**Product**

A turbomolecular vacuum pump for small research and coating chambers. It stands upright under the chamber and exhausts into the customer's backing pump.

**What users need**
- Nitrogen speed of at least 140 L/s at the inlet, as delivered.
- Inlet pressure below 1 × 10⁻⁷ mbar while the backing pump holds 0.1 mbar.
- Nothing 4 mm across or larger may fall from the chamber into the moving parts.
- Venting by hand, without tools. Opening the vent at full speed must not damage the pump.
- If the rotor fails, every fragment stays inside.
- Routine service no more often than every four months, with the pump left on the chamber. The user can see its state from outside.
- No overhaul before 18 months.

**Size and mass**
- Height up to 320 mm.
- Housing and foot within 160 mm diameter; connections may project.
- Mass up to 11 kg.

**Surroundings**
- Room at 10 to 30 °C; inlet baked at up to 70 °C.
- Untreated site water, at least 0.5 L/min, up to 3.5 bar, from mixed-metal pipework.
- No paint or zinc plating facing the vacuum.

**Must connect to**
- Chamber: ISO-K100 flange, held by claws.
- Backing pump: KF25. Vent: KF10.
- Water: hose of 6 mm bore.
- Existing controller: three-phase, 54 V, up to 860 Hz and 200 W. Its cable has a six-pin MIL-DTL-5015 plug, shell 14S, with two pins reading a temperature sensor.
- Earth: M4.

**Making it**
- 600 a year, by a precision machining firm that also presses sheet and welds.
- Only small press tools and small moulds can be justified.
- The firm has no bead-blasting.

## Design

## What the brief fixes

From 0.1 mbar to 1 × 10⁻⁷ mbar is a compression of one million. That takes many blade rows and a high tip speed. The controller's 860 Hz sets the pace: a two-pole induction motor turns at about 51,000 rpm after slip.

A rotor of 107.5 mm then has a tip speed of π × 0.1075 × 850 = 287 m/s. Its inlet row sweeps the annulus between 56 and 107.5 mm, 66 cm². Nitrogen strikes that at 66 × 11.8 = 780 L/s. If a quarter is captured, the bare pump moves about 200 L/s.

The load cases are spin, heat, atmospheric pressure, a sudden vent and a rotor crash.

## Choices that shape the pump

| Choice | Taken | Alternative | Why it loses |
|---|---|---|---|
| Motor | two-pole | four-pole | Half the speed needs a 215 mm rotor for the same tip speed; the limit is 160 mm |
| Support | two oil-fed ball bearings | active magnetic bearings | Their coils and position sensors need several wires; the plug has one pin to spare |
| Lubricant | circulating oil | grease | At 51,000 rpm × 18 mm ball circle it ages fast, and renewing it means drawing the rotor |
| Hub | bell over the upper bearing | flat hub above it | With the same bearing span the pump grows 44 mm, to 322 mm, and the rotor overhangs further |
| Rotor | one piece, split stators | stacked discs, whole stators | Eleven separate fits, each able to upset the balance |
| Envelope seal | O-ring on a cylinder | O-ring on a face | The blade stack strays 0.62 mm; a 2 mm face ring is squeezed only 0.5 mm |

The motor and bearings run in the fore-vacuum, so no rotating seal faces air.

## Eleven rows and a stack that sets itself

Blade angles fall from 35° in three inlet rows, through 25° in three, to 20° in five. Open rows give speed and flat rows compression. Ten stators lean the other way. Row pitch is 10 mm. The rotor clears the stators by about 1 mm axially and the spacer rings by 0.75 mm at the tips.

Each stator is two halves of 0.6 mm sheet, pinched between nesting spacer rings. The envelope's shoulder presses the stack onto the body. Stack error is 11 × 0.02 + 10 × 0.04 = 0.62 mm, so a 0.8 mm seam stays open between envelope and body.

## Holding the rotor at 287 m/s

The pull at an inlet blade's root is ρω²(R² − r²)/2 = 84 MPa. The rotor is 7075-T6; stress and creep in its hot hub have still to be worked out.

It grips the shaft on a 9 mm long land with 0.025 mm interference. Heating the rotor to 120 °C opens its bore by 0.021 mm, and dry ice shrinks the shaft by about 0.010 mm, so it slides on. In service, spin opens the fit by an estimated 0.012 mm and heat by 0.011 mm. Rotor and shaft are therefore gauged and paired within 0.002 mm.

A nut at 12 N m gives 12 / (0.2 × 0.008) = 7.5 kN. It draws the rotor home and clamps sleeve, upper bearing and slinger.

Each bearing sits in a carrier floating on two O-rings, which damp the critical speeds passed on run-up. A spring compressed 16.5 mm at 5.5 N/mm lifts the lower carrier with 90 N and removes all play.

## Oil up the shaft, and not into the chamber

A pickup dips into the sump. Spin drives oil up the hollow shaft to the upper bearing. It drains past the motor to the lower bearing and back.

A thrower and baffle catch oil that climbs towards the rotor. The rotor seat closes the path along the shaft as long as it stays tight.

The sump is clear and shows through the stand's window. With 35 mL the oil stands about 32 mm above the bench; the window spans 23.5 to 55.5 mm. A syringe at the rear plug changes the oil through a dip tube. Atmosphere loads the sump's 3 mm floor to 0.75 × 0.1 × 25² / 3² = 5 MPa.

## Keeping site water off aluminium

The body is aluminium for heat flow and mass: its 0.68 L in stainless steel would add 3.5 kg and break the limit. Untreated water in a mixed-metal circuit would attack it. The water therefore runs in a 10 × 4 mm channel between a stainless band and a welded stainless liner, with heat paste between liner and body. At 0.5 L/min, 200 W warms it by 6 K.

The motor is shrunk in by 0.09 mm. With the body at 80 °C about 0.05 mm remains.

## Pieces, materials and processes

| Pieces | Material | Process | What it asks of the shape |
|---|---|---|---|
| Envelope, inlet flange, vent stub | 304L | turn, TIG weld, tumble the envelope matt | inlet faces finished after welding |
| Foreline stub, nipples, carriers, rotor nut | 304L | turn, thread all but the carriers | thread reliefs, pilots |
| Body, base plate, housing, baffle, sump ring | 6061-T6 | turn, mill, drill | coaxial spigots, flats at ports |
| Stand | 6061-T6 | turn from tube, mill | round window ends |
| Rotor | 7075-T6 | turn, five-axis mill | slots open to the rim |
| Oil pickup | 7075-T6 | turn, drill | stepped bore |
| Stator halves | 5052-H32 | stamp and bend | each blade bends from a narrow spoke |
| Spacer rings, vent ring | 6061-T6 | turn from tube | parallel faces |
| Shaft, slinger, sleeve | 42CrMo4 | turn, grind | ramps onto shaft seats |
| Band, liner | 304L | turn, mill, weld | liner ends sunk for the beads |
| Screen | hard 301 | laser-cut | webs no narrower than the sheet |
| Snap ring | hard 301 | bend flat wire | open ends |
| Sump | PSU | injection mould | even walls, 1° draft |
| Preload spring | stainless 304 | coil | closed, ground ends |
| Lead guard | G10 laminate | turn | plain tube |
| Dip tube | 304L | cut from tube | plain ends |
| Nameplate | 5052-H32 | laser-cut, roll | even curve |

The frameless motor, hybrid bearings, hermetic socket, thermistor, O-rings, screws, vent clamp and shipping caps are bought.

## Building from the body outwards

1. Weld and finish the envelope and cooling band.
2. Shrink the motor into the body; wire the socket; fit lead guard, foreline stub and band.
3. Screw on the bearing housing, lower in the spindle and close it with the baffle.
4. From below, fit the lower carrier, pickup, spring and base plate.
5. Slide on the hot rotor; tighten its nut at once and again when cold.
6. Stack spacers and stator halves upwards. Lower the envelope and draw it down with six M5 screws.
7. Fit sump and stand, fill with oil, close the vent and leak test.
8. Run the pump and trim the balance through the inlet; add screen, snap ring, nameplate and caps.

## Check against the brief

- **Speed, 140 L/s:** to be tested. The estimate is 160 L/s through the screen, which costs about a fifth.
- **Pressure, 1 × 10⁻⁷ mbar:** to be tested. Estimated compression is over 10⁷; the inlet's elastomer seal sets the floor near 10⁻⁸ mbar.
- **4 mm objects:** met. The screen's cells are 3.5 mm across corners.
- **Venting by hand:** met, with a lever clamp. The lever cannot pass the body, so it must be ratcheted back between strokes.
- **Venting at speed:** to be tested. A 0.4 mm orifice admits about 25 mbar·L/s.
- **Fragments contained:** to be tested. The worst place is the neck: 2.4 mm of aluminium spacer inside 2 mm of steel. What these absorb must first be worked out against the burst energy.
- **Service every four months at most:** to be tested; six months is expected from the oil. Access on the chamber and sight of the oil are met.
- **Overhaul after 18 months:** to be tested. The rotor must come off to reach the upper bearing and be trimmed again.
- **Height:** met, 278 mm of 320.
- **Diameter:** met, 140 mm at the foot and about 144 mm over the head of the oil plug, of 160.
- **Mass:** met, 9.9 kg of 11.
- **Room temperature and 70 °C bake:** to be tested; the inlet is rated for 80 °C.
- **Water:** to be tested; each jacket has yet to be pressure tested, and the circuit is rated for 4 bar.
- **No paint or zinc plating in vacuum:** met; the only paint is on the vent clamp, outside.
- **Connections and controller:** met for the flanges (130, 40 and 30 mm across), 6 mm hose tails, 14S six-pin socket, M4 stud and motor rating. Open for the pin order and sensor type, which the buyer must give; the pump has a 10 kΩ NTC.
- **Making:** met for tools and finish, with stator dies for 112 mm halves, a 66 mm sump mould and tumbling. Machine hours for 600 a year are still to be reckoned.

The tightest trade-off is the rotor seat. Hot and at full speed, the loosest pair, 0.023 mm tight when cold, has no interference left and relies on the nut's clamp. That stays open: the seat must be made tighter before release. Local stress there is already estimated at 225 MPa at rest, so stress and heated fit must be recalculated, and this joint then needs a spin test first.

design.py (build123d, millimetres) builds the pieces and their assembly, and ends with product, the parts list, where each made piece names the folder of its shop programs. Its other words: bodies: what moves as one, the first standing still; joins: how the copies of a body hold; joints: a tree, each at 0 in the pose drawn; after: joints that move first; holds_by: the pair that keeps a setting, or hand, or load; stops: copies that meet at the end of a range; springs: their two ends; order: each copy with the way it comes from, and how far; show: about six seconds of the product at work; yearly: how many are made in a year; spec: the ratings, loads, sizes and flows of such a product; harnesses: wires and cables with their ends, holds and runs, cut to length; fills: oil, gas, sand, potting or vacuum in a vessel, not drawn; tolerances: datums, sizes and fits that matter, by piece. Part 1 of 2:

FILE: design.py
from math import cos, pi, radians, sin, tan

from build123d import *

# Turbomolecular pump. It runs at 51,000 rpm, clockwise seen from the inlet: 287 m/s at the blade tips.
# Nitrogen: about 200 L/s (160 through the screen), compressed over 1e7 times. Fuse and cut-out are in the separate controller.
# Angles about the pump's axis count from the front (-y) toward +x.
OD, NECK_D, EDGE = 138, 118, 0.4
LEAD_IN, LEAD_SLOPE = 1.5, tan(radians(30))  # where a bore slides over an O-ring
CLOSE, SLIP, LOOSE, SHRINK = 0.02, 0.06, 0.2, 0.03  # fits, on the diameter
CLEAR = {3: 3.4, 4: 4.5, 5: 5.5, 6: 6.6}  # clearance holes
SUNK = {4: (8, 14), 5: (9.5, 6)}  # counterbores in the base plate: diameter, depth
TAPPED = {3: 10, 4: 10, 5: 11, 6: 12}  # depths of blind threads
RUN_OUT = 3  # tap drills go so much deeper
CORE = {3: 2.5, 4: 3.3, 5: 4.2, 6: 5}
CORD, GLAND, GLAND_W, THIN_CORD, THIN_GLAND = 2, 1.5, 3, 1.5, 1.15  # seals are squeezed about 25 %
FINE, RELIEF_W, RELIEF = 1, 2, 1.4  # pitch of the fine threads; their relief, wide and under size

# Stand
FOOT_D, FOOT_H, FOOT_PCD = 10, 3, 125  # rubber feet
STAND_H, STAND_BORE, PLINTH_D, PLINTH_H, FLARE_H = 57, 112, 140, 8, 11.5
WINDOW_W, WINDOW_H, WINDOW_Z = 86, 32, 36.5
STAND_LIP, STAND_PCD = 4, 103

# Base plate and oil sump
BASE_H, BOSS_D, BOSS_H, BASE_PCD = 12, 94, 7, 82
NOSE_D, NOSE_H, NOSE_BORE, NOSE_LIP, BASE_SPIGOT = 40, 21, 24, 2, 3
FUNNEL_D, SPILL_D, SPILL_PCD = 56, 4, 47
BASE_SEAL, SUMP_SEAL = 68, 55  # inner walls of the O-ring grooves
SUMP_BORE, SUMP_DEPTH, SUMP_WALL, SUMP_RIM, SUMP_RING_H = 50, 40, 3, 66, 6
RIBS, RIB_T, RIB_H, RIB_W = 4, 2, 20, 17  # keep the oil from whirling off the pickup
# With the pump vented and standing, a syringe in the oil port draws the old oil up the dip tube and puts in the new
OIL_PORT_ANGLE, OIL_PORT_R, PLUG_THREAD, PLUG_SPOT, PLUG_GLAND, PLUG_GLAND_H = 165, 68.5, 5, 10, 7.6, 0.75
DIP_R, DIP_D, DIP_BORE, DIP_SEAT, DIP_L, DIP_GAP = 22, 3, 2, 2.95, 48, 1.5

# Body and cooling band
BODY_H, BAND_H, SEAM, PORT_Z, FLAT_R = 75, 30, 0.8, 54, 66.5
BORE, SPIGOT_H, RECESS_D, TIE_PCD = 114, 9, 106, 126  # bore of envelope and band
LAND_FIT, SPIGOT_SEAL_Z = 0.1, BODY_H + 4.5
LINER_BORE, LINER_SUNK = 100, 3  # slid onto the body with heat paste; its ends are sunk for the welds
LINER_H = BAND_H - 2 * LINER_SUNK
CHANNEL_W, CHANNEL_DEPTH, CHANNEL_END_R = 10, 4, 25  # water channel
DUCT_R, DUCT_W, DUCT_L, BREATHER_D, BREATHER_L, BREATHER_TILT = 45.5, 12, 28, 3, 14, 10
OILWAY_D, OILWAY_PCD, OILWAY_H, CAVITY_D = 12, 54, 48, 56
NIPPLE_ANGLE, NIPPLE_R, NIPPLE_SPOT, NIPPLE_AF, NIPPLE_HEX_H, NIPPLE_L, TAIL_D = 19, 68, 14.5, 12, 5.5, 23, 6
NIPPLE_THREAD, NIPPLE_THREAD_L, NIPPLE_BORE, NIPPLE_GLAND = 8, 10.5, 4, 11
BARB_D, BARB_L, BARB_ANGLE = 6.8, 5, 6  # for hose of 6 bore
PLATE_ANGLE, PLATE_ARC, PLATE_H, PLATE_T, RIVET_ANGLE = 5, 64, 22, 0.5, 29
RIVET_D, RIVET_L, RIVET_CLEAR = 2, 4, 2.3

# Vacuum ports. ISO 2861 flanges: outside, recess, tube, bore
KF25, KF10 = (40, 26.2, 24, 17.5), (30, 12.2, 14, 10)
KF_RIM, KF_RECESS_H, KF_SLOPE, KF_WEB = 3, 2.5, tan(radians(15)), 3.9
FORE_ANGLE, FORE_R, FORE_SPOT = 60, 86, 38
FORE_LAND, FORE_THREAD, FORE_THREAD_L, FORE_DEPTH = 6, 22, 9, 26
KEY_AF, KEY_DEPTH, KEY_RELIEF = 17, 13, 20  # hexagon in the bore: the stub is tightened to 30 N m and locked with vacuum epoxy
FORE_GLAND_D, FORE_GLAND_W = KF25[2] - 2 * THIN_GLAND, 2
VENT_R, VENT_Z = 85, 50
ORIFICE_D, ORIFICE_L = 0.4, 1.5  # holds venting to about 15 mbar/s, which spares the blades

# Socket: MIL-DTL-5015, shell 14S, six pins, hermetic
SOCKET_ANGLE, SOCKET_W, SOCKET_T, SOCKET_PITCH, SHELL_D, SHELL_H, POCKET_W, POCKET_R = -60, 30.2, 3, 23, 22.2, 18, 32, 3.5
SOCKET_BORE, SOCKET_GLAND, CUP_L, PIN_D, PIN_PCD = 18, 23.5, 8, 1.6, 9
EARTH_ANGLE, EARTH_R, EARTH_Z, EARTH_SPOT, EARTH_L, EARTH_OUT = -81, 68.5, 60, 9, 20, 11.5  # clear of the plug's nut

# Envelope and ISO 1609 inlet flange, ISO-K100
SKIRT_H, CONE_H, INLET_Z = 58, 7, 118.2
INLET_D, INLET_H, INLET_RECESS, CLAW_D, CLAW_H, RIM_GROOVE_D, RIM_GROOVE_Z = 130, 12, 102.2, 125, 2, 3, 7
INLET_BORE, WELD_SEAT, LEDGE_Z, GALLERY_D, GALLERY_H = 99, 3.5, 5, 118, 10
SCREEN_T, MESH, MESH_WEB, SCREEN_RIM = 0.8, 3, 0.8, 2
SNAP_T, SNAP_W, SNAP_D, SNAP_ARC, EAR_R, EAR_ARC = 1.5, 2.5, 103.8, 320, 12, 75

# Blade stack
ROTOR_D, ROW_H, ROW_PITCH, ROW_GAP, BLADE_T, HUB_STEP = 107.5, 4, 10, 1, 0.8, 9
# Blade angle, rotor blades, stator blades, root diameter
OUTLET, MIDDLE, INLET = (20, 26, 28, 70), (25, 28, 34, 62), (35, 34, 42, 56)
ROWS = [OUTLET] * 5 + [MIDDLE] * 3 + [INLET] * 3  # from below; a stator lies over each row but the last
ROTOR_H = (len(ROWS) - 1) * ROW_PITCH + ROW_H
# The well, the stout shaft and the clamped oil sleeve keep the bending critical speed above 70,000 rpm
BELL_D, BELL_H, ROTOR_BORE, ROTOR_SEAT_L, WELL_D = 50, 44, 9, 20, 33
WELL_Z = BELL_H + ROTOR_SEAT_L
# A short land stays tight in the hot, spinning rotor: it centres it and shuts the oil off from the inlet. The stem above only guides
# The rotor slides on at 120 C, its ageing heat, with the shaft's end chilled by dry ice under dry nitrogen
ROTOR_SEAT_D, ROTOR_LAND_L, STEM_D = ROTOR_BORE + 0.025, 9, ROTOR_BORE - CLOSE
# Rotor and spindle are balanced apart, then trimmed together in the pump to 0.5 g mm by set screws in two planes
RIM_TRIM_PCD, FLOOR_TRIM_PCD, TRIM_COUNT, TRIM_THREAD, PULLER_THREAD = 40, 24, 6, 3, 5
SHEET, SLIT, SPOKE, BEND_R, BEND_K = 0.6, 0.6, 1.2, 0.6, 0.38
STATOR_FIELD, HUB_GAP = 106, 1
SPACER_H, SPACER_BORE, SPACER_D = ROW_PITCH - SHEET, 109, BORE - LOOSE
NEST_D, NEST_H, SPACER_EDGE = 112, 1.6, 0.2  # each spacer's skirt shuts in the stator halves and centres on the step below
STATOR_D = NEST_D - LOOSE
SPACER_LIMIT = 0.02  # with sheet within 0.04, the stack strays 0.62 at most, which the seam takes up
STACK_H = len(ROWS) * ROW_PITCH - SHEET

# Spindle
MOTOR_D, MOTOR_L, MOTOR_Z, COIL_D, COIL_BORE, COIL_H, CAGE_D, CAGE_L, AIR_GAP = 60, 24, 14, 52, 32, 9, 28, 34, 0.4
MOTOR_SEAT = MOTOR_D - 3 * SHRINK  # still tight with the body at 80 C
COIL_PCD, SENSOR_D, SENSOR_H, LEAD_ANGLE, BED_ANGLE, LOOP_L, LEAD_L = (COIL_BORE + COIL_D) / 2, 4, 5, 75, 22, 40, 41
GUARD_D, GUARD_BORE, GUARD_H = COIL_BORE - LOOSE, 30, 32  # keeps the leads off the spindle
BEARING_BORE, BEARING_D, BEARING_W, JOURNAL_D = 10, 26, 8, 10.01  # size 6000 on an m5 seat
BALL_PCD, BALL_D, BALLS = 18, 4.76, 7
SEAT_D, CARRIER_D, CARRIER_H, CARRIER_LIP, CARRIER_BORE = 34, 33.6, 13.5, 2, 22
DAMPER_ROOT, DAMPER_Z = 30.5, (3.5, 10)  # squeezed 12 %, so that the spring can slide the carrier
CLIP_D, CLIP_T, CLIP_SLOT = 27.2, 1.2, 1.3  # DIN 472
SPRING_D, SPRING_WIRE, SPRING_L, SPRING_FREE, SPRING_COILS, FLOAT = 30, 2.5, 18, 34.5, 3, 0.6  # 90 N; ends closed and ground
SHAFT_D, CAGE_BORE, SHAFT_THREAD, SHAFT_TAIL, SHAFT_HEAD, SPAN = 22, 14, 8, 15, 15, 123
PILOT_L, RAMP_L, RAMP = 4, 1, 0.5  # ground pilots centre nut and pickup; a ramp, long and under size, leads onto each seat
OIL_BORE, JET_D, JET_Z, WAIST_D, WAIST_W = 4, 1, 1.5, 9.2, 2
NUT_D, NUT_H, NUT_AF, NUT_HEX_H = 16, 14, 13, 7  # 12 N m gives 7.5 kN, which draws the rotor home and clamps sleeve, bearing and slinger
COLLAR_BORE, COLLAR_D, SLINGER_D, SLINGER_T, SLINGER_H = JOURNAL_D + CLOSE, 14, 30, 2, 8
THROWER_D, THROWER_Z, THROWER_T, THROWER_NECK = 25, 5, 1.5, 16
PICKUP_L, PICKUP_GRIP, PICKUP_TIP, PICKUP_AF, PICKUP_FLAT_Z = 41, 24, 5, 12, 18
PICKUP_MOUTH = 1  # meters the oil to about 2 mL/min, so that the bearings are wet but never flooded
HOUSING_FLANGE, HOUSING_T, HOUSING_SPIGOT, HOUSING_PCD, HOUSING_D = 76, 6, 4, 66, 47
THROAT_D, THROAT_H, CHAMBER_D, DRIP_D = 31, 1.5, 41, 48
BAFFLE_H, BAFFLE_PCD, BAFFLE_BORE, BAFFLE_SPIGOT, CHIMNEY_D, CHIMNEY_H = 6, 40.5, 16.6, 3, 32, 9.4
CATCH_D, CATCH_H, SCUPPER_D, SCUPPER_H, SCUPPER_PCD = 28, 5, 10, 4.5, 33  # the thrower's chamber, and its outlets to the drains

# Shipping caps: bore at the closed end, depth, wall, rim, draft
CAP_GRIP, CAP_STEP = 0.1, 0.3
FORE_CAP = (KF25[0] - CAP_GRIP, 10, 1.3, 46, 1)
SOCKET_CAP = (SHELL_D - 3 * CAP_GRIP, 9, 1, 27, 1)
BARB_TIP = BARB_D - 2 * BARB_L * tan(radians(BARB_ANGLE))
NIPPLE_CAP = (BARB_TIP - 1.5 * CAP_GRIP, 8, 0.9, 11.5, BARB_ANGLE)

# Vent clamp, KF10/16
JAW_D, JAW_BORE, JAW_W, JAW_GAP, JAW_EDGE, JAW_SLOT, FORK_W = 42, 21, 16, 1.6, 1, 7, 6
HINGE_X, HINGE_Y, LOBE_R, BOLT_X, LUG_X, LUG_H, CLAMP_PIN_D, BOLT_D, BOLT_L = -22, 7.5, 6.3, 26.5, 33.5, 12.5, 4, 5, 34
SLEEVE_D, SLEEVE_L, HUB_D, HUB_H, CROWN_H, LEVER_L, LEVER_ANGLE, LEVER_W = 12, 18.5, 16.5, 11, 9, 41, 30, 8

# Heights over the floor
Z_BASE = FOOT_H + STAND_H
Z_BODY = Z_BASE + BASE_H
Z_DECK = Z_BODY + BODY_H
Z_ENVELOPE = Z_DECK + SEAM
Z_STACK = Z_DECK + SPIGOT_H
Z_ROTOR = Z_STACK + SPACER_H - ROW_GAP - ROW_H
Z_INLET = Z_ENVELOPE + INLET_Z
Z_SUMP = Z_BASE - BOSS_H
Z_SPRING = Z_BASE - NOSE_H + NOSE_LIP
Z_SHAFT = Z_SPRING + SPRING_L + CARRIER_LIP  # under the lower bearing
Z_SLEEVE = Z_SHAFT + SPAN + BEARING_W
Z_BAFFLE = Z_SLEEVE + CARRIER_LIP
Z_MOTOR = Z_BODY + MOTOR_Z
Z_COIL = Z_MOTOR + MOTOR_L + COIL_H
HOUSING_H, OIL_SLEEVE_H = Z_BAFFLE + BAFFLE_SPIGOT - Z_DECK, Z_ROTOR + BELL_H - Z_SLEEVE
HOUSING_SHOULDER = HOUSING_H - BAFFLE_SPIGOT - CARRIER_H - LOOSE  # stops the rotor if a knock overcomes the spring
CHAMBER_H = HOUSING_SHOULDER - THROAT_H
VENT_ROW = int((Z_ENVELOPE + VENT_Z - Z_STACK) // ROW_PITCH)
# Along the shaft
CAGE_TOP = Z_MOTOR + (MOTOR_L + CAGE_L) / 2 - Z_SHAFT
SHAFT_JET = SPAN + BEARING_W + JET_Z
SHAFT_HUB = SPAN + BEARING_W + OIL_SLEEVE_H
SHAFT_LAND = SHAFT_HUB + ROTOR_LAND_L
SHAFT_NUT = SHAFT_HUB + ROTOR_SEAT_L

FLIP = Rot(180, 0, 0)
CUT = Mode.SUBTRACT


def up(z):
    return Pos(0, 0, z)


def port(angle, r, z):
    """A place on the pump's side: z points outward, y up."""
    return Rot(0, 0, angle) * Pos(0, -r, z) * Rot(90, 0, 0)


def around(pcd, count, start=0):
    return [Rot(0, 0, start + k * 360 / count) * Pos(0, -pcd / 2) for k in range(count)]


TIES, FEET, STAND_SCREWS = around(TIE_PCD, 6, 30), around(FOOT_PCD, 4, 45), around(STAND_PCD, 4, 45)
SUMP_SCREWS, BASE_SCREWS = around(BASE_PCD, 3), around(BASE_PCD, 3, 60)
HOUSING_SCREWS, BAFFLE_SCREWS = around(HOUSING_PCD, 4, 15), around(BAFFLE_PCD, 3)
DRAINS, SCUPPERS = around(BAFFLE_PCD, 3, 60), around(SCUPPER_PCD, 3, 60)
TRIM_HOLES = [up(z) * p for z, pcd in ((ROTOR_H, RIM_TRIM_PCD), (WELL_Z, FLOOR_TRIM_PCD)) for p in around(pcd, TRIM_COUNT)]
PULLER_HOLES = [up(WELL_Z) * p for p in around(FLOOR_TRIM_PCD, 2, 90)]
OIL_PORT, DIP = port(OIL_PORT_ANGLE, OIL_PORT_R, BASE_H / 2), around(2 * DIP_R, 1, OIL_PORT_ANGLE)[0]
OIL_PORT_L = OIL_PORT_R - DIP_R + DIP_BORE
OILWAYS, SPILLWAYS = around(OILWAY_PCD, 2), around(SPILL_PCD, 2, 90)
SOCKET_HOLES = [Pos(x * SOCKET_PITCH / 2, y * SOCKET_PITCH / 2) for x, y in ((-1, 1), (1, 1), (1, -1), (-1, -1))]
VENT_HOLES = [port(45 + 90 * k, SPACER_D / 2, SPACER_H / 2) for k in range(4)]
BREATHER = port(FORE_ANGLE, DUCT_R - DUCT_W / 2, PORT_Z + BREATHER_D) * Rot(-BREATHER_TILT, 0, 0)
SOCKET_PINS = around(PIN_PCD, 6)
CLAMP_PINS = [Pos(HINGE_X, HINGE_Y), Pos(BOLT_X, HINGE_Y), Pos(HINGE_X, -HINGE_Y)]
RIVET_ANGLES = (PLATE_ANGLE - RIVET_ANGLE, PLATE_ANGLE + RIVET_ANGLE)


def wall(inner, outer, low, high, mode=Mode.ADD):
    """A rectangle of a half section, between two diameters and two heights."""
    with Locations(((inner + outer) / 4, (low + high) / 2)):
        Rectangle((outer - inner) / 2, high - low, mode=mode)


def taper(*corners, mode=Mode.ADD):
    """A polygon of a half section, from (diameter, height) corners, anticlockwise."""
    Polygon(*[(d / 2, z) for d, z in corners], align=None, mode=mode)


def corner(half, d, z):
    return half.vertices().sort_by_distance((d / 2, z))[0]


def break_corners(half, size=EDGE):
    """Chamfers the outside corners of a half section, but not those of its lead-ins."""
    face = half.face()
    quadrants = lambda v: sum(face.is_inside((v.X + x, v.Y + y)) for x in (-0.02, 0.02) for y in (-0.02, 0.02))
    sloped = [v for e in half.edges() if 0.1 < abs((e % 0).X) < 0.6 for v in e.vertices()]
    chamfer([v for v in half.vertices() if v.X > size and quadrants(v) == 1 and v not in sloped], size)


def lead_in(d, z, way=1):
    """Flares the mouth of a bore that opens upward (1) or downward (-1) at z."""
    taper(*[(0, z - way * LEAD_IN), (d, z - way * LEAD_IN), (d + 2 * LEAD_SLOPE * LEAD_IN, z), (0, z)][::way], mode=CUT)


def disc(d, low, high, mode=Mode.ADD):
    with Locations((0, 0, (low + high) / 2)):
        Cylinder(d / 2, high - low, mode=mode)


def tube(bore, outer, length, edge=0):
    with BuildPart() as piece:
        disc(outer, 0, length)
        disc(bore, 0, length, CUT)
        if edge:
            chamfer(piece.edges().filter_by(GeomType.CIRCLE), edge)
    return piece.part


def tapped(size, face, places, side=Pos()):
    """Blind coarse threads, down from a face, or up into it with side=FLIP."""
    with Locations(*[face * place * side for place in places]):
        disc(size, -TAPPED[size], 0, CUT)
        disc(CORE[size], -TAPPED[size] - RUN_OUT, 0, CUT)


def face_gland(seal, low):
    with BuildSketch(Plane.XZ, mode=Mode.PRIVATE) as half:
        wall(seal, seal + 2 * GLAND_W, low, low + GLAND)
    revolve(half.sketch.faces(), Axis.Z, mode=CUT)


def kf_flange(outer, recess, tube, bore):
    """Half section of a KF flange that faces +z at z = 0."""
    back = KF_RIM + KF_SLOPE * (outer - tube + SLIP) / 2
    taper((bore, -back), (tube - SLIP, -back), (outer, -KF_RIM), (outer, 0), (bore, 0))
    wall(0, recess, -KF_RECESS_H, 0, CUT)


def make_stand():
    with BuildPart() as stand:
        with BuildSketch(Plane.XZ) as half:
            wall(STAND_BORE, NECK_D, 0, STAND_H)
            taper((NECK_D, 0), (PLINTH_D, 0), (PLINTH_D, PLINTH_H), (NECK_D, PLINTH_H + FLARE_H))
            wall(BOSS_D, NECK_D, STAND_H - STAND_LIP, STAND_H)
            break_corners(half)
        revolve(axis=Axis.Z)
        with BuildSketch(Plane.XZ), Locations((0, WINDOW_Z)):
            SlotOverall(WINDOW_W, WINDOW_H)
        extrude(amount=OD, mode=CUT)
        with Locations(*STAND_SCREWS):
            disc(CLEAR[4], STAND_H - STAND_LIP, STAND_H, CUT)
    return stand.part


def make_base_plate():
    top = BASE_H + BASE_SPIGOT
    with BuildPart() as base:
        with BuildSketch(Plane.XZ) as half:
            wall(SEAT_D, OD, 0, BASE_H)
            wall(SEAT_D, BOSS_D - LOOSE, -BOSS_H, 0)
            wall(SEAT_D, NOSE_D, -NOSE_H, 0)
            wall(THROAT_D, NOSE_D, -NOSE_H, NOSE_LIP + SPRING_L - FLOAT - NOSE_H)  # guides the spring and stops the carrier
            wall(NOSE_BORE, NOSE_D, -NOSE_H, NOSE_LIP - NOSE_H)  # spring seat
            # This funnel leads the oil to the bearing
            taper((SEAT_D + 2 * LEAD_SLOPE * LEAD_IN, BASE_H), (MOTOR_SEAT - SLIP, BASE_H), (MOTOR_SEAT - SLIP, top), (FUNNEL_D, top))
            lead_in(SEAT_D, BASE_H)
            break_corners(half)
        revolve(axis=Axis.Z)
        face_gland(SUMP_SEAL, -BOSS_H)
        for size, places, z in ((5, TIES, 0), (4, BASE_SCREWS, -BOSS_H)):
            with Locations(*places):
                disc(CLEAR[size], z, BASE_H, CUT)
                disc(SUNK[size][0], z, z + SUNK[size][1], CUT)
        with Locations(*SPILLWAYS):
            disc(SPILL_D, -BOSS_H, top, CUT)
        tapped(4, up(0), STAND_SCREWS, FLIP)  # the drills break through, outside the seals
        tapped(6, up(-BOSS_H), SUMP_SCREWS, FLIP)
        with Locations(OIL_PORT):
            disc(PLUG_SPOT, 0, OD, CUT)
            disc(PLUG_GLAND, -PLUG_GLAND_H, 0, CUT)
            disc(PLUG_THREAD, -TAPPED[PLUG_THREAD], 0, CUT)
            disc(CORE[PLUG_THREAD], -OIL_PORT_L, 0, CUT)
        with Locations(DIP):
            disc(DIP_SEAT, -BOSS_H, BASE_H / 2, CUT)
    return base.part


def make_body():
    top = BODY_H + SPIGOT_H
    with BuildPart() as body:
        with BuildSketch(Plane.XZ) as half:
            wall(CAVITY_D, LINER_BORE - SLIP, 0, BAND_H)
            wall(CAVITY_D, BORE - LAND_FIT, BODY_H, top - NEST_H)
            wall(CAVITY_D, NEST_D, BODY_H, top)
            wall(CAVITY_D, OD, BAND_H, BODY_H)
            wall(0, RECESS_D, BODY_H, top, CUT)
            wall(0, MOTOR_SEAT, 0, MOTOR_Z + MOTOR_L, CUT)
            break_corners(half)
            wall(BORE - 2 * GLAND, BORE, SPIGOT_SEAL_Z - GLAND_W / 2, SPIGOT_SEAL_Z + GLAND_W / 2, CUT)
        revolve(axis=Axis.Z)
        face_gland(BASE_SEAL, 0)
        with Locations(*OILWAYS):
            disc(OILWAY_D, 0, OILWAY_H, CUT)
        # Foreline: duct from the deck, port, and the breather of the oil space, which slopes so that oil runs back
        with BuildSketch(Plane.XY.offset(PORT_Z)), Locations(*around(2 * DUCT_R, 1, FORE_ANGLE)):
            SlotOverall(DUCT_L, DUCT_W)
        extrude(amount=BODY_H - PORT_Z, mode=CUT)
        with Locations(port(FORE_ANGLE, FLAT_R, PORT_Z)):
            disc(FORE_SPOT, 0, OD, CUT)
            disc(KF25[2], -FORE_LAND, 0, CUT)
            disc(FORE_THREAD, -FORE_LAND - FORE_THREAD_L - RELIEF_W, 0, CUT)
            disc(FORE_THREAD - FINE, -FORE_DEPTH, 0, CUT)
            Cone(KF25[2] / 2, KF25[2] / 2 + 2 * LEAD_SLOPE * LEAD_IN, 2 * LEAD_IN, mode=CUT)
        with Locations(BREATHER):
            disc(BREATHER_D, -BREATHER_L, 1, CUT)
        seat = port(SOCKET_ANGLE, FLAT_R, PORT_Z)
        with BuildSketch(seat):
            RectangleRounded(POCKET_W, POCKET_W, POCKET_R)
        extrude(amount=OD, mode=CUT)
        with Locations(seat):
            disc(SOCKET_GLAND, -GLAND, 0, CUT)
            disc(SOCKET_BORE, -FLAT_R, 0, CUT)
        tapped(3, seat, SOCKET_HOLES)
        earth = port(EARTH_ANGLE, EARTH_R, EARTH_Z)
        with Locations(earth):
            disc(EARTH_SPOT, 0, OD, CUT)
        tapped(4, earth, [Pos()])
        with Locations(*[port(a, OD / 2, PORT_Z) for a in RIVET_ANGLES]):
            disc(RIVET_D, -RIVET_L - PLATE_T, 0, CUT)
        with Locations(*TIES):
            disc(CLEAR[5], BAND_H, BODY_H, CUT)
        tapped(4, up(BODY_H), HOUSING_SCREWS)
        tapped(4, up(0), BASE_SCREWS, FLIP)
    return body.part


def make_band_liner():
    """Welded into the band at both ends, so that the water meets no aluminium."""
    floor = BORE - 2 * CHANNEL_DEPTH
    with BuildPart() as liner:
        with BuildSketch(Plane.XZ) as half:
            wall(LINER_BORE, BORE - SLIP, -LINER_H / 2, LINER_H / 2)
            break_corners(half)
        revolve(axis=Axis.Z)
        # The water goes the long way round; the metal left between the nipples is the dam
        with BuildSketch(Plane.XZ.rotated((0, 0, NIPPLE_ANGLE - 90))):
            wall(floor, BORE, -CHANNEL_W / 2, CHANNEL_W / 2)
        revolve(axis=Axis.Z, revolution_arc=360 - 2 * NIPPLE_ANGLE, mode=CUT)
        for angle in (-NIPPLE_ANGLE, NIPPLE_ANGLE):
            with Locations(*around(floor + 2 * CHANNEL_END_R, 1, angle)):
                Cylinder(CHANNEL_END_R, CHANNEL_W, mode=CUT)
    return liner.part


def make_cooling_band():
    with BuildPart() as band:
        with BuildSketch(Plane.XZ) as half:
            wall(BORE, OD, 0, BAND_H - SLIP)
            break_corners(half)
        revolve(axis=Axis.Z)
        with Locations(*TIES):
            disc(CLEAR[5], 0, BAND_H, CUT)
        with Locations(*[port(a, NIPPLE_R, BAND_H / 2) for a in (-NIPPLE_ANGLE, NIPPLE_ANGLE)]):
            disc(NIPPLE_SPOT, 0, OD, CUT)
            disc(NIPPLE_GLAND, -THIN_GLAND, 0, CUT)
            disc(NIPPLE_THREAD, -NIPPLE_R, 0, CUT)
    return band.part


def make_water_nipple():
    with BuildPart() as nipple:
        with BuildSketch(Plane.XZ) as half:
            wall(NIPPLE_BORE, NIPPLE_THREAD, -NIPPLE_THREAD_L, 0)
            wall(NIPPLE_BORE, NIPPLE_AF + 2, 0, NIPPLE_HEX_H)
            chamfer([v for v in half.vertices() if v.X > TAIL_D / 2 and v.Y != 0], RELIEF / 2)
            wall(NIPPLE_BORE, TAIL_D, 0, NIPPLE_L - BARB_L)
            taper((NIPPLE_BORE, NIPPLE_L - BARB_L), (BARB_D, NIPPLE_L - BARB_L), (BARB_TIP, NIPPLE_L), (NIPPLE_BORE, NIPPLE_L))
            wall(NIPPLE_THREAD - RELIEF, NIPPLE_THREAD, -RELIEF_W, 0, CUT)
        revolve(axis=Axis.Z)
        with BuildSketch():
            Circle(NIPPLE_SPOT)
            RegularPolygon(NIPPLE_AF / 2, 6, major_radius=False, mode=CUT)
        extrude(amount=NIPPLE_HEX_H, mode=CUT)
    return nipple.part


def make_foreline_stub():
    _, _, tube, bore = KF25
    shoulder = FLAT_R - FORE_LAND - FORE_R
    gland = shoulder + (FORE_LAND - FORE_GLAND_W) / 2
    with BuildPart() as stub:
        with BuildSketch(Plane.XZ) as half:
            wall(bore, FORE_THREAD, shoulder - FORE_THREAD_L, 0)
            chamfer(corner(half, FORE_THREAD, shoulder - FORE_THREAD_L), RELIEF / 2)
            wall(bore, tube - SLIP, shoulder, 0)
            kf_flange(*KF25)
            wall(FORE_THREAD - RELIEF, tube, shoulder - RELIEF_W, shoulder, CUT)
            wall(FORE_GLAND_D, tube, gland, gland + FORE_GLAND_W, CUT)
            wall(0, KEY_RELIEF, -KEY_DEPTH - RELIEF_W, -KEY_DEPTH, CUT)  # room for the broach's chips
        revolve(axis=Axis.Z)
        with BuildSketch():
            RegularPolygon(KEY_AF / 2, 6, major_radius=False)
        extrude(amount=-KEY_DEPTH, mode=CUT)
    return stub.part


def make_vent_stub():
    _, _, tube, bore = KF10
    end = GALLERY_D / 2 - VENT_R
    with BuildPart() as stub:
        with BuildSketch(Plane.XZ):
            wall(bore, tube - SLIP, end, 0)  # through the skirt, welded inside
            wall(ORIFICE_D, bore, end, end + ORIFICE_L)
            kf_flange(*KF10)
        revolve(axis=Axis.Z)
    return stub.part


def make_envelope():
    shoulder, top = Z_STACK + STACK_H - Z_ENVELOPE, INLET_Z + WELD_SEAT
    with BuildPart() as envelope:
        with BuildSketch(Plane.XZ) as half:
            taper((BORE, 0), (OD, 0), (OD, SKIRT_H), (NECK_D, SKIRT_H + CONE_H), (NECK_D, top), (BORE, top))
            chamfer(corner(half, OD, 0), EDGE)
            lead_in(BORE, 0, -1)
            # This shoulder presses the stack onto the body
            taper((SPACER_BORE, shoulder), (BORE, shoulder), (BORE, top), (INLET_BORE, top), (INLET_BORE, top - 1))
            chamfer(corner(half, NECK_D, top), EDGE)
            # Vent gas spreads in this gallery and enters the stack through the vent ring
            wall(BORE, GALLERY_D, VENT_Z - GALLERY_H / 2, VENT_Z + GALLERY_H / 2, CUT)
        revolve(axis=Axis.Z)
        with Locations(port(0, 0, VENT_Z)):
            disc(KF10[2], 0, OD, CUT)
        tapped(5, up(0), TIES, FLIP)
    return envelope.part


def make_inlet_flange():
    snap = LEDGE_Z + SCREEN_T
    with BuildPart() as flange:
        with BuildSketch(Plane.XZ) as half:
            wall(INLET_RECESS, INLET_D, 0, INLET_H)
            wall(0, CLAW_D, 0, CLAW_H, CUT)
            break_corners(half)
            wall(0, NECK_D + SLIP, 0, WELD_SEAT, CUT)
            wall(INLET_BORE, INLET_RECESS, WELD_SEAT, LEDGE_Z)  # the screen's ledge, bored after welding
            wall(0, SNAP_D, snap, snap + SNAP_T + LOOSE, CUT)
            with Locations((INLET_D / 2, RIM_GROOVE_Z)):  # for the retaining ring of a bolted collar
                Circle(RIM_GROOVE_D / 2, mode=CUT)
        revolve(axis=Axis.Z)
    return flange.part


def make_inlet_screen():
    r = INLET_RECESS / 2 - LOOSE
    pitch, rows = MESH + MESH_WEB, range(-15, 16)
    centres = [Vector(i * cos(radians(30)), j + i / 2) * pitch for i in rows for j in rows]
    cell = RegularPolygon(MESH / 2, 6, major_radius=False).wire()
    cells = [Pos(c) * cell for c in centres if c.length < r - SCREEN_RIM - MESH / 2]
    with BuildPart() as screen:
        extrude(Face(Wire.make_circle(r), cells), SCREEN_T)
    return screen.part


def snap_ring_path():
    r = (SNAP_D - SNAP_W) / 2
    ear = Vector(r - EAR_R, 0)  # both ends turn inward, for pliers
    return [CenterArc(ear, EAR_R, -EAR_ARC, EAR_ARC), CenterArc((0, 0), r, 0, SNAP_ARC), CenterArc(ear.rotate(Axis.Z, SNAP_ARC), EAR_R, SNAP_ARC, EAR_ARC)]


def make_snap_ring():
    path = snap_ring_path()
    with BuildPart() as ring:
        with BuildSketch(Plane(path[0] @ 0, (0, 0, 1), path[0] % 0)):
            Rectangle(SNAP_T, SNAP_W)  # flat wire, which can't cam out of its groove
        sweep(path=Wire(path))
    return ring.part


def rotor_blank(d=ROTOR_D):
    """The hub with its discs, out to d or to their blades' roots."""
    with BuildPart() as blank:
        with BuildSketch(Plane.XZ) as half:
            for k, (*_, root) in enumerate(ROWS):
                wall(ROTOR_BORE, max(root, d), k * ROW_PITCH, k * ROW_PITCH + ROW_H)
                wall(ROTOR_BORE, root - HUB_STEP, k * ROW_PITCH, min((k + 1) * ROW_PITCH, ROTOR_H))
            wall(0, BELL_D, 0, BELL_H, CUT)
            wall(0, WELL_D, WELL_Z, ROTOR_H, CUT)
            chamfer(corner(half, ROTOR_BORE, BELL_H), EDGE)
        revolve(axis=Axis.Z)
    return blank.part


def rotor_blade(angle, root):
    with BuildPart() as blade:
        with BuildSketch(Plane.YZ.offset(root / 2 - 2 * BLADE_T)):
            Rectangle(ROW_H / sin(radians(angle)), BLADE_T, rotation=-angle)  # the upper edge leads
        extrude(amount=ROTOR_D / 2)
        Cylinder(ROTOR_D / 2, ROW_H, mode=Mode.INTERSECT)
    return blade.part


def make_rotor():
    hub, blades = rotor_blank(0), [rotor_blade(angle, root) for angle, _, _, root in ROWS]
    with BuildPart() as rotor:
        add(hub)
        tapped(TRIM_THREAD, up(0), TRIM_HOLES)
        tapped(PULLER_THREAD, up(0), PULLER_HOLES)
        for k, (_, count, _, _) in enumerate(ROWS):
            with Locations((0, 0, k * ROW_PITCH + ROW_H / 2)), PolarLocations(0, count):
                add(blades[k])
    return rotor.part


def make_rotor_nut():
    with BuildPart() as nut:
        with BuildSketch(Plane.XZ) as half:
            wall(SHAFT_THREAD, NUT_D, 0, NUT_H)
            wall(0, STEM_D + CLOSE, 0, PILOT_L + RELIEF_W, CUT)
            chamfer(half.vertices().group_by(Axis.Y)[0], EDGE)
            chamfer(corner(half, NUT_D, NUT_H), 1)
        revolve(axis=Axis.Z)
        with BuildSketch(Plane.XY.offset(NUT_H)):
            Circle(NUT_D)
            RegularPolygon(NUT_AF / 2, 6, major_radius=False, mode=CUT)
        extrude(amount=-NUT_HEX_H, mode=CUT)
        with Locations(port(0, 0, PILOT_L + RELIEF_W / 2)):
            Cylinder(JET_D / 2, 2 * NUT_D, mode=CUT)  # vents the thread's relief
    return nut.part


def louvre(stage, slit=0):
    """Corners of a stator blade in the flat, or with its slit, of its window."""
    _, _, count, root = stage
    pitch = 2 * pi / count
    inner, outer = root / 2 - slit, STATOR_FIELD / 2 * cos(pitch) + slit
    return [(inner, SPOKE), (outer, SPOKE), *[(r, r * tan(pitch) - SLIT + slit) for r in (outer, inner)]]


def bend_allowance(angle):
    return radians(angle) * (BEND_R + BEND_K * SHEET)


def stator_blade(stage):
    # Slopes against the rotor's blades. It is bent up from a narrow spoke instead of twisted on two webs
    angle, flat = stage[0], louvre(stage)
    fold = Axis((0, SPOKE, SHEET + BEND_R), (1, 0, 0))
    with BuildPart() as blade:
        with BuildSketch(Plane.XZ.offset(-SPOKE)):
            wall(2 * flat[0][0], 2 * flat[1][0], 0, SHEET)
        revolve(axis=fold, revolution_arc=angle)
        with BuildSketch(Pos(fold.position) * Rot(angle, 0, 0) * up(-BEND_R - SHEET)):
            Polygon(*[(r, max(0, y - SPOKE - bend_allowance(angle))) for r, y in flat], align=None)
        extrude(amount=SHEET)
    return blade.part


def stator_outline(root):
    with BuildSketch() as outline:
        Circle(STATOR_D / 2)  # pinched all round: gaps in the rim would let gas back past the blade tips
        Circle((root - HUB_STEP) / 2 + HUB_GAP, mode=CUT)
        split(bisect_by=Plane.ZX.offset(SLIP))
    return outline.sketch


def make_stator_half(stage):
    outline, blade, count = stator_outline(stage[3]), stator_blade(stage), stage[2] // 2
    with BuildPart() as stator:
        with BuildSketch():
            add(outline)
            with PolarLocations(0, count, 0, 180):
                Polygon(*louvre(stage, SLIT), align=None, mode=CUT)
        extrude(amount=SHEET)
        with PolarLocations(0, count, 0, 180):
            add(blade)
    return stator.part


def make_outlet_stator_half():
    return make_stator_half(OUTLET)


def make_middle_stator_half():
    return make_stator_half(MIDDLE)


def make_inlet_stator_half():
    return make_stator_half(INLET)


def make_spacer_ring():
    with BuildPart() as ring:
        with BuildSketch(Plane.XZ) as half:
            wall(SPACER_BORE, SPACER_D, 0, SPACER_H - NEST_H)
            wall(SPACER_BORE, NEST_D, 0, SPACER_H)
            wall(NEST_D + LAND_FIT, SPACER_D, LOOSE - NEST_H, 0)
            break_corners(half, SPACER_EDGE)
        revolve(axis=Axis.Z)
    return ring.part


def make_vent_ring():
    """The spacer behind the vent port."""
    with BuildPart() as ring:
        add(make_spacer_ring())
        with Locations(*VENT_HOLES):
            disc(BREATHER_D, SPACER_BORE - SPACER_D, 1, CUT)
    return ring.part


def make_bearing_housing():
    with BuildPart() as housing:
        with BuildSketch(Plane.XZ) as half:
            wall(THROAT_D, HOUSING_D, 0, HOUSING_H)
            wall(THROAT_D, HOUSING_FLANGE, 0, HOUSING_T)
            wall(THROAT_D, CAVITY_D - SLIP, -HOUSING_SPIGOT, 0)
            wall(0, SEAT_D, HOUSING_SHOULDER, HOUSING_H, CUT)
            wall(0, CHAMBER_D, 0, CHAMBER_H, CUT)
            taper((0, -HOUSING_SPIGOT), (DRIP_D, -HOUSING_SPIGOT), (CHAMBER_D, HOUSING_T), (0, HOUSING_T), mode=CUT)
            lead_in(SEAT_D, HOUSING_H)
            break_corners(half)
        revolve(axis=Axis.Z)
        with Locations(*HOUSING_SCREWS):
            disc(CLEAR[4], 0, HOUSING_T, CUT)
        tapped(3, up(HOUSING_H), BAFFLE_SCREWS)
        with Locations(*DRAINS, *BAFFLE_SCREWS):  # the drains return oil past the bearing; the screw holes are vented the same way
            disc(CORE[3], CHAMBER_H - RUN_OUT, HOUSING_H, CUT)
    return housing.part


def make_oil_baffle():
    with BuildPart() as baffle:
        with BuildSketch(Plane.XZ) as half:
            wall(BAFFLE_BORE, SEAT_D - SLIP, 0, BAFFLE_H)
            wall(BAFFLE_BORE, HOUSING_D, BAFFLE_SPIGOT, BAFFLE_H)
            wall(BAFFLE_BORE, CHIMNEY_D, 0, CHIMNEY_H)
            wall(0, CATCH_D, 0, CATCH_H, CUT)  # with the thrower it forms a labyrinth
            break_corners(half)
        revolve(axis=Axis.Z)
        with Locations(*SCUPPERS):
            disc(SCUPPER_D, 0, SCUPPER_H, CUT)
        with Locations(*BAFFLE_SCREWS):
            disc(CLEAR[3], 0, BAFFLE_H, CUT)
    return baffle.part


def make_bearing_carrier():
    clip = CARRIER_LIP + BEARING_W
    with BuildPart() as carrier:
        with BuildSketch(Plane.XZ) as half:
            wall(BEARING_D, CARRIER_D, 0, CARRIER_H)
            wall(CARRIER_BORE, CARRIER_D, 0, CARRIER_LIP)
            break_corners(half)
            wall(BEARING_D, CLIP_D, clip, clip + CLIP_SLOT, CUT)
            for z in DAMPER_Z:
                wall(DAMPER_ROOT, CARRIER_D, z - GLAND_W / 2, z + GLAND_W / 2, CUT)
        revolve(axis=Axis.Z)
    return carrier.part


def make_shaft():
    with BuildPart() as shaft:
        with BuildSketch(Plane.XZ) as half:
            wall(0, SHAFT_THREAD, -SHAFT_TAIL, SHAFT_NUT + SHAFT_HEAD)
            break_corners(half, RELIEF / 2)
            for d, low, high in ((STEM_D, SPAN, SHAFT_NUT + PILOT_L), (JOURNAL_D, -PILOT_L, SHAFT_HUB - FINE),
                                 (ROTOR_SEAT_D, SPAN, SHAFT_LAND + RAMP_L), (CAGE_BORE + SHRINK, BEARING_W, CAGE_TOP + RAMP_L)):
                taper((0, low), (d - RAMP, low), (d, low + RAMP_L), (d, high - RAMP_L), (d - RAMP, high), (0, high))
            wall(0, SHAFT_D, CAGE_TOP, SPAN - SLINGER_H)
            for z in (-PILOT_L, SHAFT_NUT + PILOT_L + RELIEF_W):
                wall(SHAFT_THREAD - RELIEF, SHAFT_D, z - RELIEF_W, z, CUT)
            wall(WAIST_D, SHAFT_D, SHAFT_JET - WAIST_W / 2, SHAFT_JET + WAIST_W / 2, CUT)  # oil gallery under the sleeve
            wall(0, OIL_BORE, -SHAFT_TAIL, SHAFT_JET + WAIST_W, CUT)
        revolve(axis=Axis.Z)
        with Locations(port(0, 0, SHAFT_JET)):
            Cylinder(JET_D / 2, SHAFT_D, mode=CUT)
    return shaft.part


def make_oil_slinger():
    with BuildPart() as slinger:
        with BuildSketch(Plane.XZ) as half:
            wall(COLLAR_BORE, SLINGER_D, 0, SLINGER_T)
            wall(COLLAR_BORE, COLLAR_D, 0, SLINGER_H)
            break_corners(half)
        revolve(axis=Axis.Z)
    return slinger.part


def make_oil_sleeve():
    """Its length is ground to suit the gauged stack, and so sets the rotor midway between the stators."""
    with BuildPart() as sleeve:
        with BuildSketch(Plane.XZ) as half:
            wall(COLLAR_BORE, COLLAR_D, 0, THROWER_Z)
            wall(COLLAR_BORE, THROWER_D, THROWER_Z, THROWER_Z + THROWER_T)  # flings off the oil that climbs toward the rotor
            wall(COLLAR_BORE, THROWER_NECK, THROWER_Z, OIL_SLEEVE_H)
            break_corners(half)
        revolve(axis=Axis.Z)
        with Locations(port(0, 0, JET_Z)):
            Cylinder(JET_D / 2, SHAFT_D, mode=CUT)
    return sleeve.part


def make_oil_pickup():
    # Lifts oil to the upper bearing from 10,000 rpm; the oil's drag tightens its thread
    # Its bore widens by a drill's cone, not a long taper
    mouth, thread = PICKUP_TIP - PICKUP_L, SHAFT_TAIL + RELIEF_W
    cone = (OIL_BORE - PICKUP_MOUTH) / 2 * tan(radians(20))
    with BuildPart() as pickup:
        with BuildSketch(Plane.XZ):
            taper((PICKUP_MOUTH, -PICKUP_L), (PICKUP_TIP, -PICKUP_L), (COLLAR_D, -PICKUP_GRIP), (COLLAR_D, 0), (PICKUP_MOUTH, 0))
            taper((0, mouth), (PICKUP_MOUTH, mouth), (OIL_BORE, mouth + cone), (OIL_BORE, 0), (0, 0), mode=CUT)
            wall(0, COLLAR_BORE, -PILOT_L - FINE, 0, CUT)
            wall(0, SHAFT_THREAD, -thread, 0, CUT)
            wall(0, SHAFT_THREAD - FINE, -thread - RUN_OUT, 0, CUT)
        revolve(axis=Axis.Z)
        with BuildSketch(Plane.XY.offset(-PICKUP_FLAT_Z)), GridLocations(0, PICKUP_AF + COLLAR_D, 1, 2):
            Rectangle(COLLAR_D, COLLAR_D)  # spanner flats
        extrude(amount=-PICKUP_L, mode=CUT)
    return pickup.part


def make_sump_ring():
    with BuildPart() as ring:
        with BuildSketch(Plane.XZ) as half:
            wall(SUMP_BORE + 2 * SUMP_WALL + 2, BOSS_D - 1, 0, SUMP_RING_H)
            wall(0, SUMP_RIM + 2 * LOOSE, SUMP_RING_H - SUMP_WALL, SUMP_RING_H, CUT)
            break_corners(half)
        revolve(axis=Axis.Z)
        with Locations(*SUMP_SCREWS):
            disc(CLEAR[6], 0, SUMP_RING_H, CUT)
    return ring.part


def cup(bore, depth, thick, rim, draft, collar=0, dish=0, bead=None, radius=EDGE):
    """A moulded cup with its mouth on z = 0. It is a little thicker up to the collar's height, and its end is sunk over the dish.
    The bead (height, how proud) runs round the inside."""
    grow = 2 * tan(radians(draft))
    mouth, top = bore + grow * depth, depth + thick
    drafted = lambda d, height, mode=Mode.ADD: taper((0, 0), (d, 0), (d - grow * height, height), (0, height), mode=mode)
    with BuildPart() as piece:
        with BuildSketch(Plane.XZ) as half:
            drafted(mouth + 2 * thick, top)
            fillet(corner(half, rim, top), radius + thick)
            if collar:
                drafted(mouth + 2 * (thick + CAP_STEP), collar)
                fillet(corner(half, bore, collar), thick / 4)
            if dish:
                taper((0, top - CAP_STEP), (dish - thick, top - CAP_STEP), (dish, top), (0, top), mode=CUT)
            drafted(rim, thick)
            drafted(mouth, depth, CUT)
            fillet(corner(half, bore, depth), radius)
            fillet(corner(half, mouth + 2 * thick, thick), thick / 3)
            if bead:
                z, proud = bead
                with Locations(((mouth - grow * z + thick) / 2 - proud, z)):
                    Circle(thick / 2)
        revolve(axis=Axis.Z)
    return piece.part


def make_oil_sump():
    bowl = cup(SUMP_BORE, SUMP_DEPTH, SUMP_WALL, SUMP_RIM, draft=1, radius=4)
    with BuildPart() as sump:
        add(bowl)
        with BuildSketch(Plane.XY.offset(SUMP_DEPTH)), PolarLocations((SUMP_BORE - RIB_W) / 2 + 1, RIBS, 45):
            Rectangle(RIB_W, RIB_T)
        extrude(amount=-RIB_H, taper=1)
    return sump.part


def make_nameplate():
    with BuildPart() as plate:
        with BuildSketch(Plane.XZ.rotated((0, 0, -90 - PLATE_ARC / 2))):
            wall(OD, OD + 2 * PLATE_T, -PLATE_H / 2, PLATE_H / 2)
        revolve(axis=Axis.Z, revolution_arc=PLATE_ARC)
        with Locations(*[port(a, 0, 0) for a in (-RIVET_ANGLE, RIVET_ANGLE)]):
            disc(RIVET_CLEAR, 0, OD, CUT)
    return plate.part


def make_dip_tube():
    return tube(DIP_BORE, DIP_D, DIP_L)


def make_lead_guard():
    return tube(GUARD_BORE, GUARD_D, GUARD_H)


def make_preload_spring():
    return tube(SPRING_D - 2 * SPRING_WIRE, SPRING_D, SPRING_L)



def make_foreline_cap():
    return cup(*FORE_CAP, dish=36, bead=(5.8, 0.17))  # a light bead behind the flange, which a thumb peels off


def make_socket_cap():
    return cup(*SOCKET_CAP, collar=5, bead=(2, 0.15))  # bites on the shell's 7/8-20 thread


def make_nipple_cap():
    return cup(*NIPPLE_CAP, collar=4, bead=(2.1, 0.08))  # wedges on the barb, with the bead behind it


def make_o_ring(bore, cord=CORD):
    with BuildPart() as ring:
        Torus((bore + cord) / 2, cord / 2)
    return ring.part


def make_cap_screw(d, length, vent=0):
    head, key = {3: (5.5, 2.5), 4: (7, 3), 5: (8.5, 4), 6: (10, 5)}[d]
    with BuildPart() as screw:
        disc(d, -length, 0)
        disc(head, 0, d)
        chamfer(screw.edges().group_by(Axis.Z)[-1], d / 10)
        with BuildSketch(Plane.XY.offset(d)):
            RegularPolygon(key / 2, 6, major_radius=False)
        extrude(amount=-0.55 * d, mode=CUT)
        if vent:
            Hole(vent / 2)
    return screw.part


def make_pan_screw(d, length):
    head, high = {3: (5.6, 2.4), 5: (9.5, 3.7)}[d]
    with BuildPart() as screw:
        disc(d, -length, 0)
        disc(head, 0, high)
        fillet(screw.edges().group_by(Axis.Z)[-1], high / 2)
        with Locations((0, 0, high)), PolarLocations(0, 2, 0, 180):
            Box(d, d / 4, d, mode=CUT)
    return screw.part


def make_trim_screw():
    with BuildPart() as screw:
        disc(TRIM_THREAD, -4, 0)
        with BuildSketch():
            RegularPolygon(1.5 / 2, 6, major_radius=False)
        extrude(amount=-1.5, mode=CUT)
        Hole(0.8 / 2)
    return screw.part


M4_AF, M4_H = 7, 3.2  # ISO 4032
WAVE_T = 0.5  # DIN 137, pressed flat


def make_earth_nut():
    with BuildPart() as nut:
        with BuildSketch():
            RegularPolygon(M4_AF / 2, 6, major_radius=False)
            Circle(4 / 2, mode=CUT)
        extrude(amount=M4_H)
    return nut.part


def make_rod(d, low, high):
    with BuildPart() as rod:
        disc(d, low, high)
    return rod.part


def make_drive_rivet():
    with BuildPart() as rivet:
        disc(RIVET_D, -RIVET_L, 0)
        disc(3.5, 0, 1.2)
        fillet(rivet.edges().group_by(Axis.Z)[-1], 1.1)
    return rivet.part


def bearing_ring(bore, outer, balls):
    blank = tube(bore, outer, BEARING_W, 0.3)
    with BuildPart() as ring:
        add(blank)
        with Locations(up(BEARING_W / 2)):
            Torus(BALL_PCD / 2, BALL_D / 2 + (-SLIP if balls else 0.02), mode=CUT)
            if balls:
                with PolarLocations(BALL_PCD / 2, balls):
                    Sphere(BALL_D / 2)
    return ring.part


def make_bearing_inner_ring():
    return bearing_ring(BEARING_BORE, BALL_PCD - 3, BALLS)


def make_bearing_outer_ring():
    return bearing_ring(BALL_PCD + 3, BEARING_D, 0)


def make_circlip():
    with BuildPart() as clip:
        with BuildSketch():
            Circle(CLIP_D / 2)
            with Locations((0, -0.5)):
                Circle(CLIP_D / 2 - 2.3, mode=CUT)
            Rectangle(5.3, CLIP_D, align=(Align.CENTER, Align.MAX), mode=CUT)
        extrude(amount=CLIP_T)
    return clip.part


def make_motor_winding():
    with BuildPart() as winding:
        with BuildSketch(Plane.XZ) as half:
            wall(COIL_BORE, COIL_D, -COIL_H, MOTOR_L + COIL_H)
            fillet(half.vertices(), 2)
            wall(0, MOTOR_D, 0, MOTOR_L, CUT)
        revolve(axis=Axis.Z)
        with PolarLocations(COIL_PCD / 2, 12):
            disc(7, 0, MOTOR_L)  # in the slots
    return winding.part


def make_motor_stator():
    iron, winding = tube(CAGE_D + 2 * AIR_GAP, MOTOR_D, MOTOR_L, EDGE), make_motor_winding()
    with BuildPart() as stator:
        add(iron)
        add(winding, mode=CUT)
    return stator.part


def make_socket():
    with BuildPart() as socket:
        with BuildSketch():
            RectangleRounded(SOCKET_W, SOCKET_W, POCKET_R)
            with Locations(*SOCKET_HOLES):
                Circle(3.2 / 2, mode=CUT)
        extrude(amount=SOCKET_T)
        disc(SHELL_D, 0, SHELL_H)
        disc(SOCKET_BORE - LOOSE, -CUP_L / 2, 0)
        disc(17.5, SOCKET_T + 1, SHELL_H, CUT)
        with Locations(*SOCKET_PINS):
            disc(PIN_D, -CUP_L, SHELL_H - 6)
    return socket.part


def make_vent_blank():
    with BuildPart() as blank:
        with BuildSketch(Plane.XZ):
            kf_flange(*KF10[:2], JAW_BORE - 1, 0)
        revolve(axis=Axis.Z)
    return blank.part


def make_centring_ring():
    with BuildPart() as ring:
        Cylinder(12 / 2, 8)
        Cylinder(15 / 2, KF_WEB)
        Hole(10 / 2)
    return ring.part


def make_clamp_jaw(slotted=False):
    root = KF10[0] + 4
    flank = lambda d: KF_WEB / 2 + KF_RIM + KF_SLOPE * (KF10[0] - d) / 2
    with BuildPart() as jaw:
        with BuildSketch() as side:
            Circle(JAW_D / 2)
            Rectangle(LUG_X, 2 * LUG_H, align=(Align.MIN, Align.CENTER))
            with Locations((HINGE_X, HINGE_Y)):
                Circle(LOBE_R)
            fillet(side.vertices().filter_by_position(Axis.X, HINGE_X, BOLT_X).filter_by_position(Axis.Y, HINGE_Y, JAW_D), LOBE_R)
            fillet(side.vertices().group_by(Axis.X)[-1], 1.5)
        extrude(amount=JAW_W / 2, both=True)
        fillet(jaw.edges().filter_by(Plane.XY), JAW_EDGE)
        split(bisect_by=Plane.ZX.offset(JAW_GAP / 2))
        with BuildSketch():
            Circle(JAW_BORE / 2)
            with Locations((HINGE_X, HINGE_Y), (BOLT_X, HINGE_Y)):
                Circle(CLAMP_PIN_D / 2)
            if slotted:
                with Locations((BOLT_X, HINGE_Y - 1)):
                    SlotOverall(JAW_SLOT, CLAMP_PIN_D + LOOSE, rotation=90)
        extrude(amount=JAW_W, both=True, mode=CUT)
        with BuildSketch(Plane.XZ):
            taper((0, -flank(0)), (root, -flank(root)), (root, flank(root)), (0, flank(0)))
            wall(0, JAW_BORE - 1, -JAW_W, JAW_W, CUT)
        revolve(axis=Axis.Z, mode=CUT)
        with Locations((HINGE_X - 5, 0), (BOLT_X + 5, 0)):
            Box(19, JAW_D, FORK_W, mode=CUT)  # forks for the link and the bolt
    return jaw.part


def make_clamp_link():
    with BuildPart() as link:
        with BuildSketch():
            SlotCenterToCenter(2 * HINGE_Y, 8.5, rotation=90)
            with GridLocations(0, 2 * HINGE_Y, 1, 2):
                Circle((CLAMP_PIN_D + SLIP) / 2, mode=CUT)
        extrude(amount=(FORK_W - LOOSE) / 2, both=True)
    return link.part

def make_swing_bolt():
    with BuildPart() as bolt:
        Cylinder(CLAMP_PIN_D, FORK_W - LOOSE)
        with Locations(Rot(90, 0, 0)):
            disc(BOLT_D, 0, BOLT_L)
        Hole((CLAMP_PIN_D + SLIP) / 2)
    return bolt.part


def make_sleeve_nut():
    top = SLEEVE_L + HUB_H + CROWN_H
    with BuildPart() as sleeve:
        disc(SLEEVE_D, 0, SLEEVE_L + HUB_H / 2)
        disc(7, 0, top + 3)  # the lever's screw
        fillet(sleeve.edges().group_by(Axis.Z)[-1], 2)
        disc(BOLT_D, 0, SLEEVE_L, CUT)
    return sleeve.part


def make_clamp_lever():
    sleeve, crown = make_sleeve_nut(), SLEEVE_L + HUB_H
    with BuildPart() as lever:
        with BuildSketch(Plane.XZ):
            heel, tip = SLEEVE_L + 1, SLEEVE_L + LEVER_L * tan(radians(LEVER_ANGLE))
            Polygon((0, heel), (0, crown + 2), (-LEVER_L, tip + 7), (-LEVER_L, tip - 1.5), (5 - LEVER_L, tip - 4),
                    (8 - LEVER_L, tip - 4.5), align=None)
        extrude(amount=LEVER_W / 2, both=True)
        fillet(lever.edges(), 1.2)
        with BuildSketch(Plane.XZ):
            taper((0, SLEEVE_L), (HUB_D, SLEEVE_L), (HUB_D, crown), (SLEEVE_D, crown + CROWN_H), (0, crown + CROWN_H))
        revolve(axis=Axis.Z)
        add(sleeve, mode=CUT)
    return lever.part


Z_PORT = Z_BODY + PORT_Z
SOCKET = port(SOCKET_ANGLE, FLAT_R, Z_PORT)
EARTH = port(EARTH_ANGLE, EARTH_R, Z_BODY + EARTH_Z)
FORELINE = port(FORE_ANGLE, FORE_R, Z_PORT)
VENT = port(0, VENT_R, Z_ENVELOPE + VENT_Z)
CLAMP = VENT * up(KF_WEB / 2)
LEVER = CLAMP * Pos(BOLT_X, -LUG_H) * Rot(90, 0, 0)
NIPPLES = [port(a, NIPPLE_R, Z_BODY + BAND_H / 2) for a in (-NIPPLE_ANGLE, NIPPLE_ANGLE)]
CARRIERS = [up(Z_SHAFT - CARRIER_LIP), up(Z_BAFFLE) * FLIP]
LEADS, SENSOR = [up(Z_COIL) * around(COIL_PCD, 1, SOCKET_ANGLE + side * LEAD_ANGLE)[0] for side in (1, -1)]


def stator_places(stage):
    return [up(Z_STACK + k * ROW_PITCH + SPACER_H) * Rot(0, 0, 90 * k + side)
            for k, row in enumerate(ROWS[:-1]) if row == stage for side in (0, 180)]


if __name__ == "__main__":
    outlet, middle, inlet = make_outlet_stator_half(), make_middle_stator_half(), make_inlet_stator_half()
    spacer, carrier, nipple = make_spacer_ring(), make_bearing_carrier(), make_water_nipple()
    assembly = Compound(children=[
        up(Z_BODY) * make_body(),  # Body-1
        up(FOOT_H) * make_stand(),  # Stand-1
        *[up(FOOT_H) * p * make_rod(FOOT_D, -FOOT_H, 0) for p in FEET],  # Foot
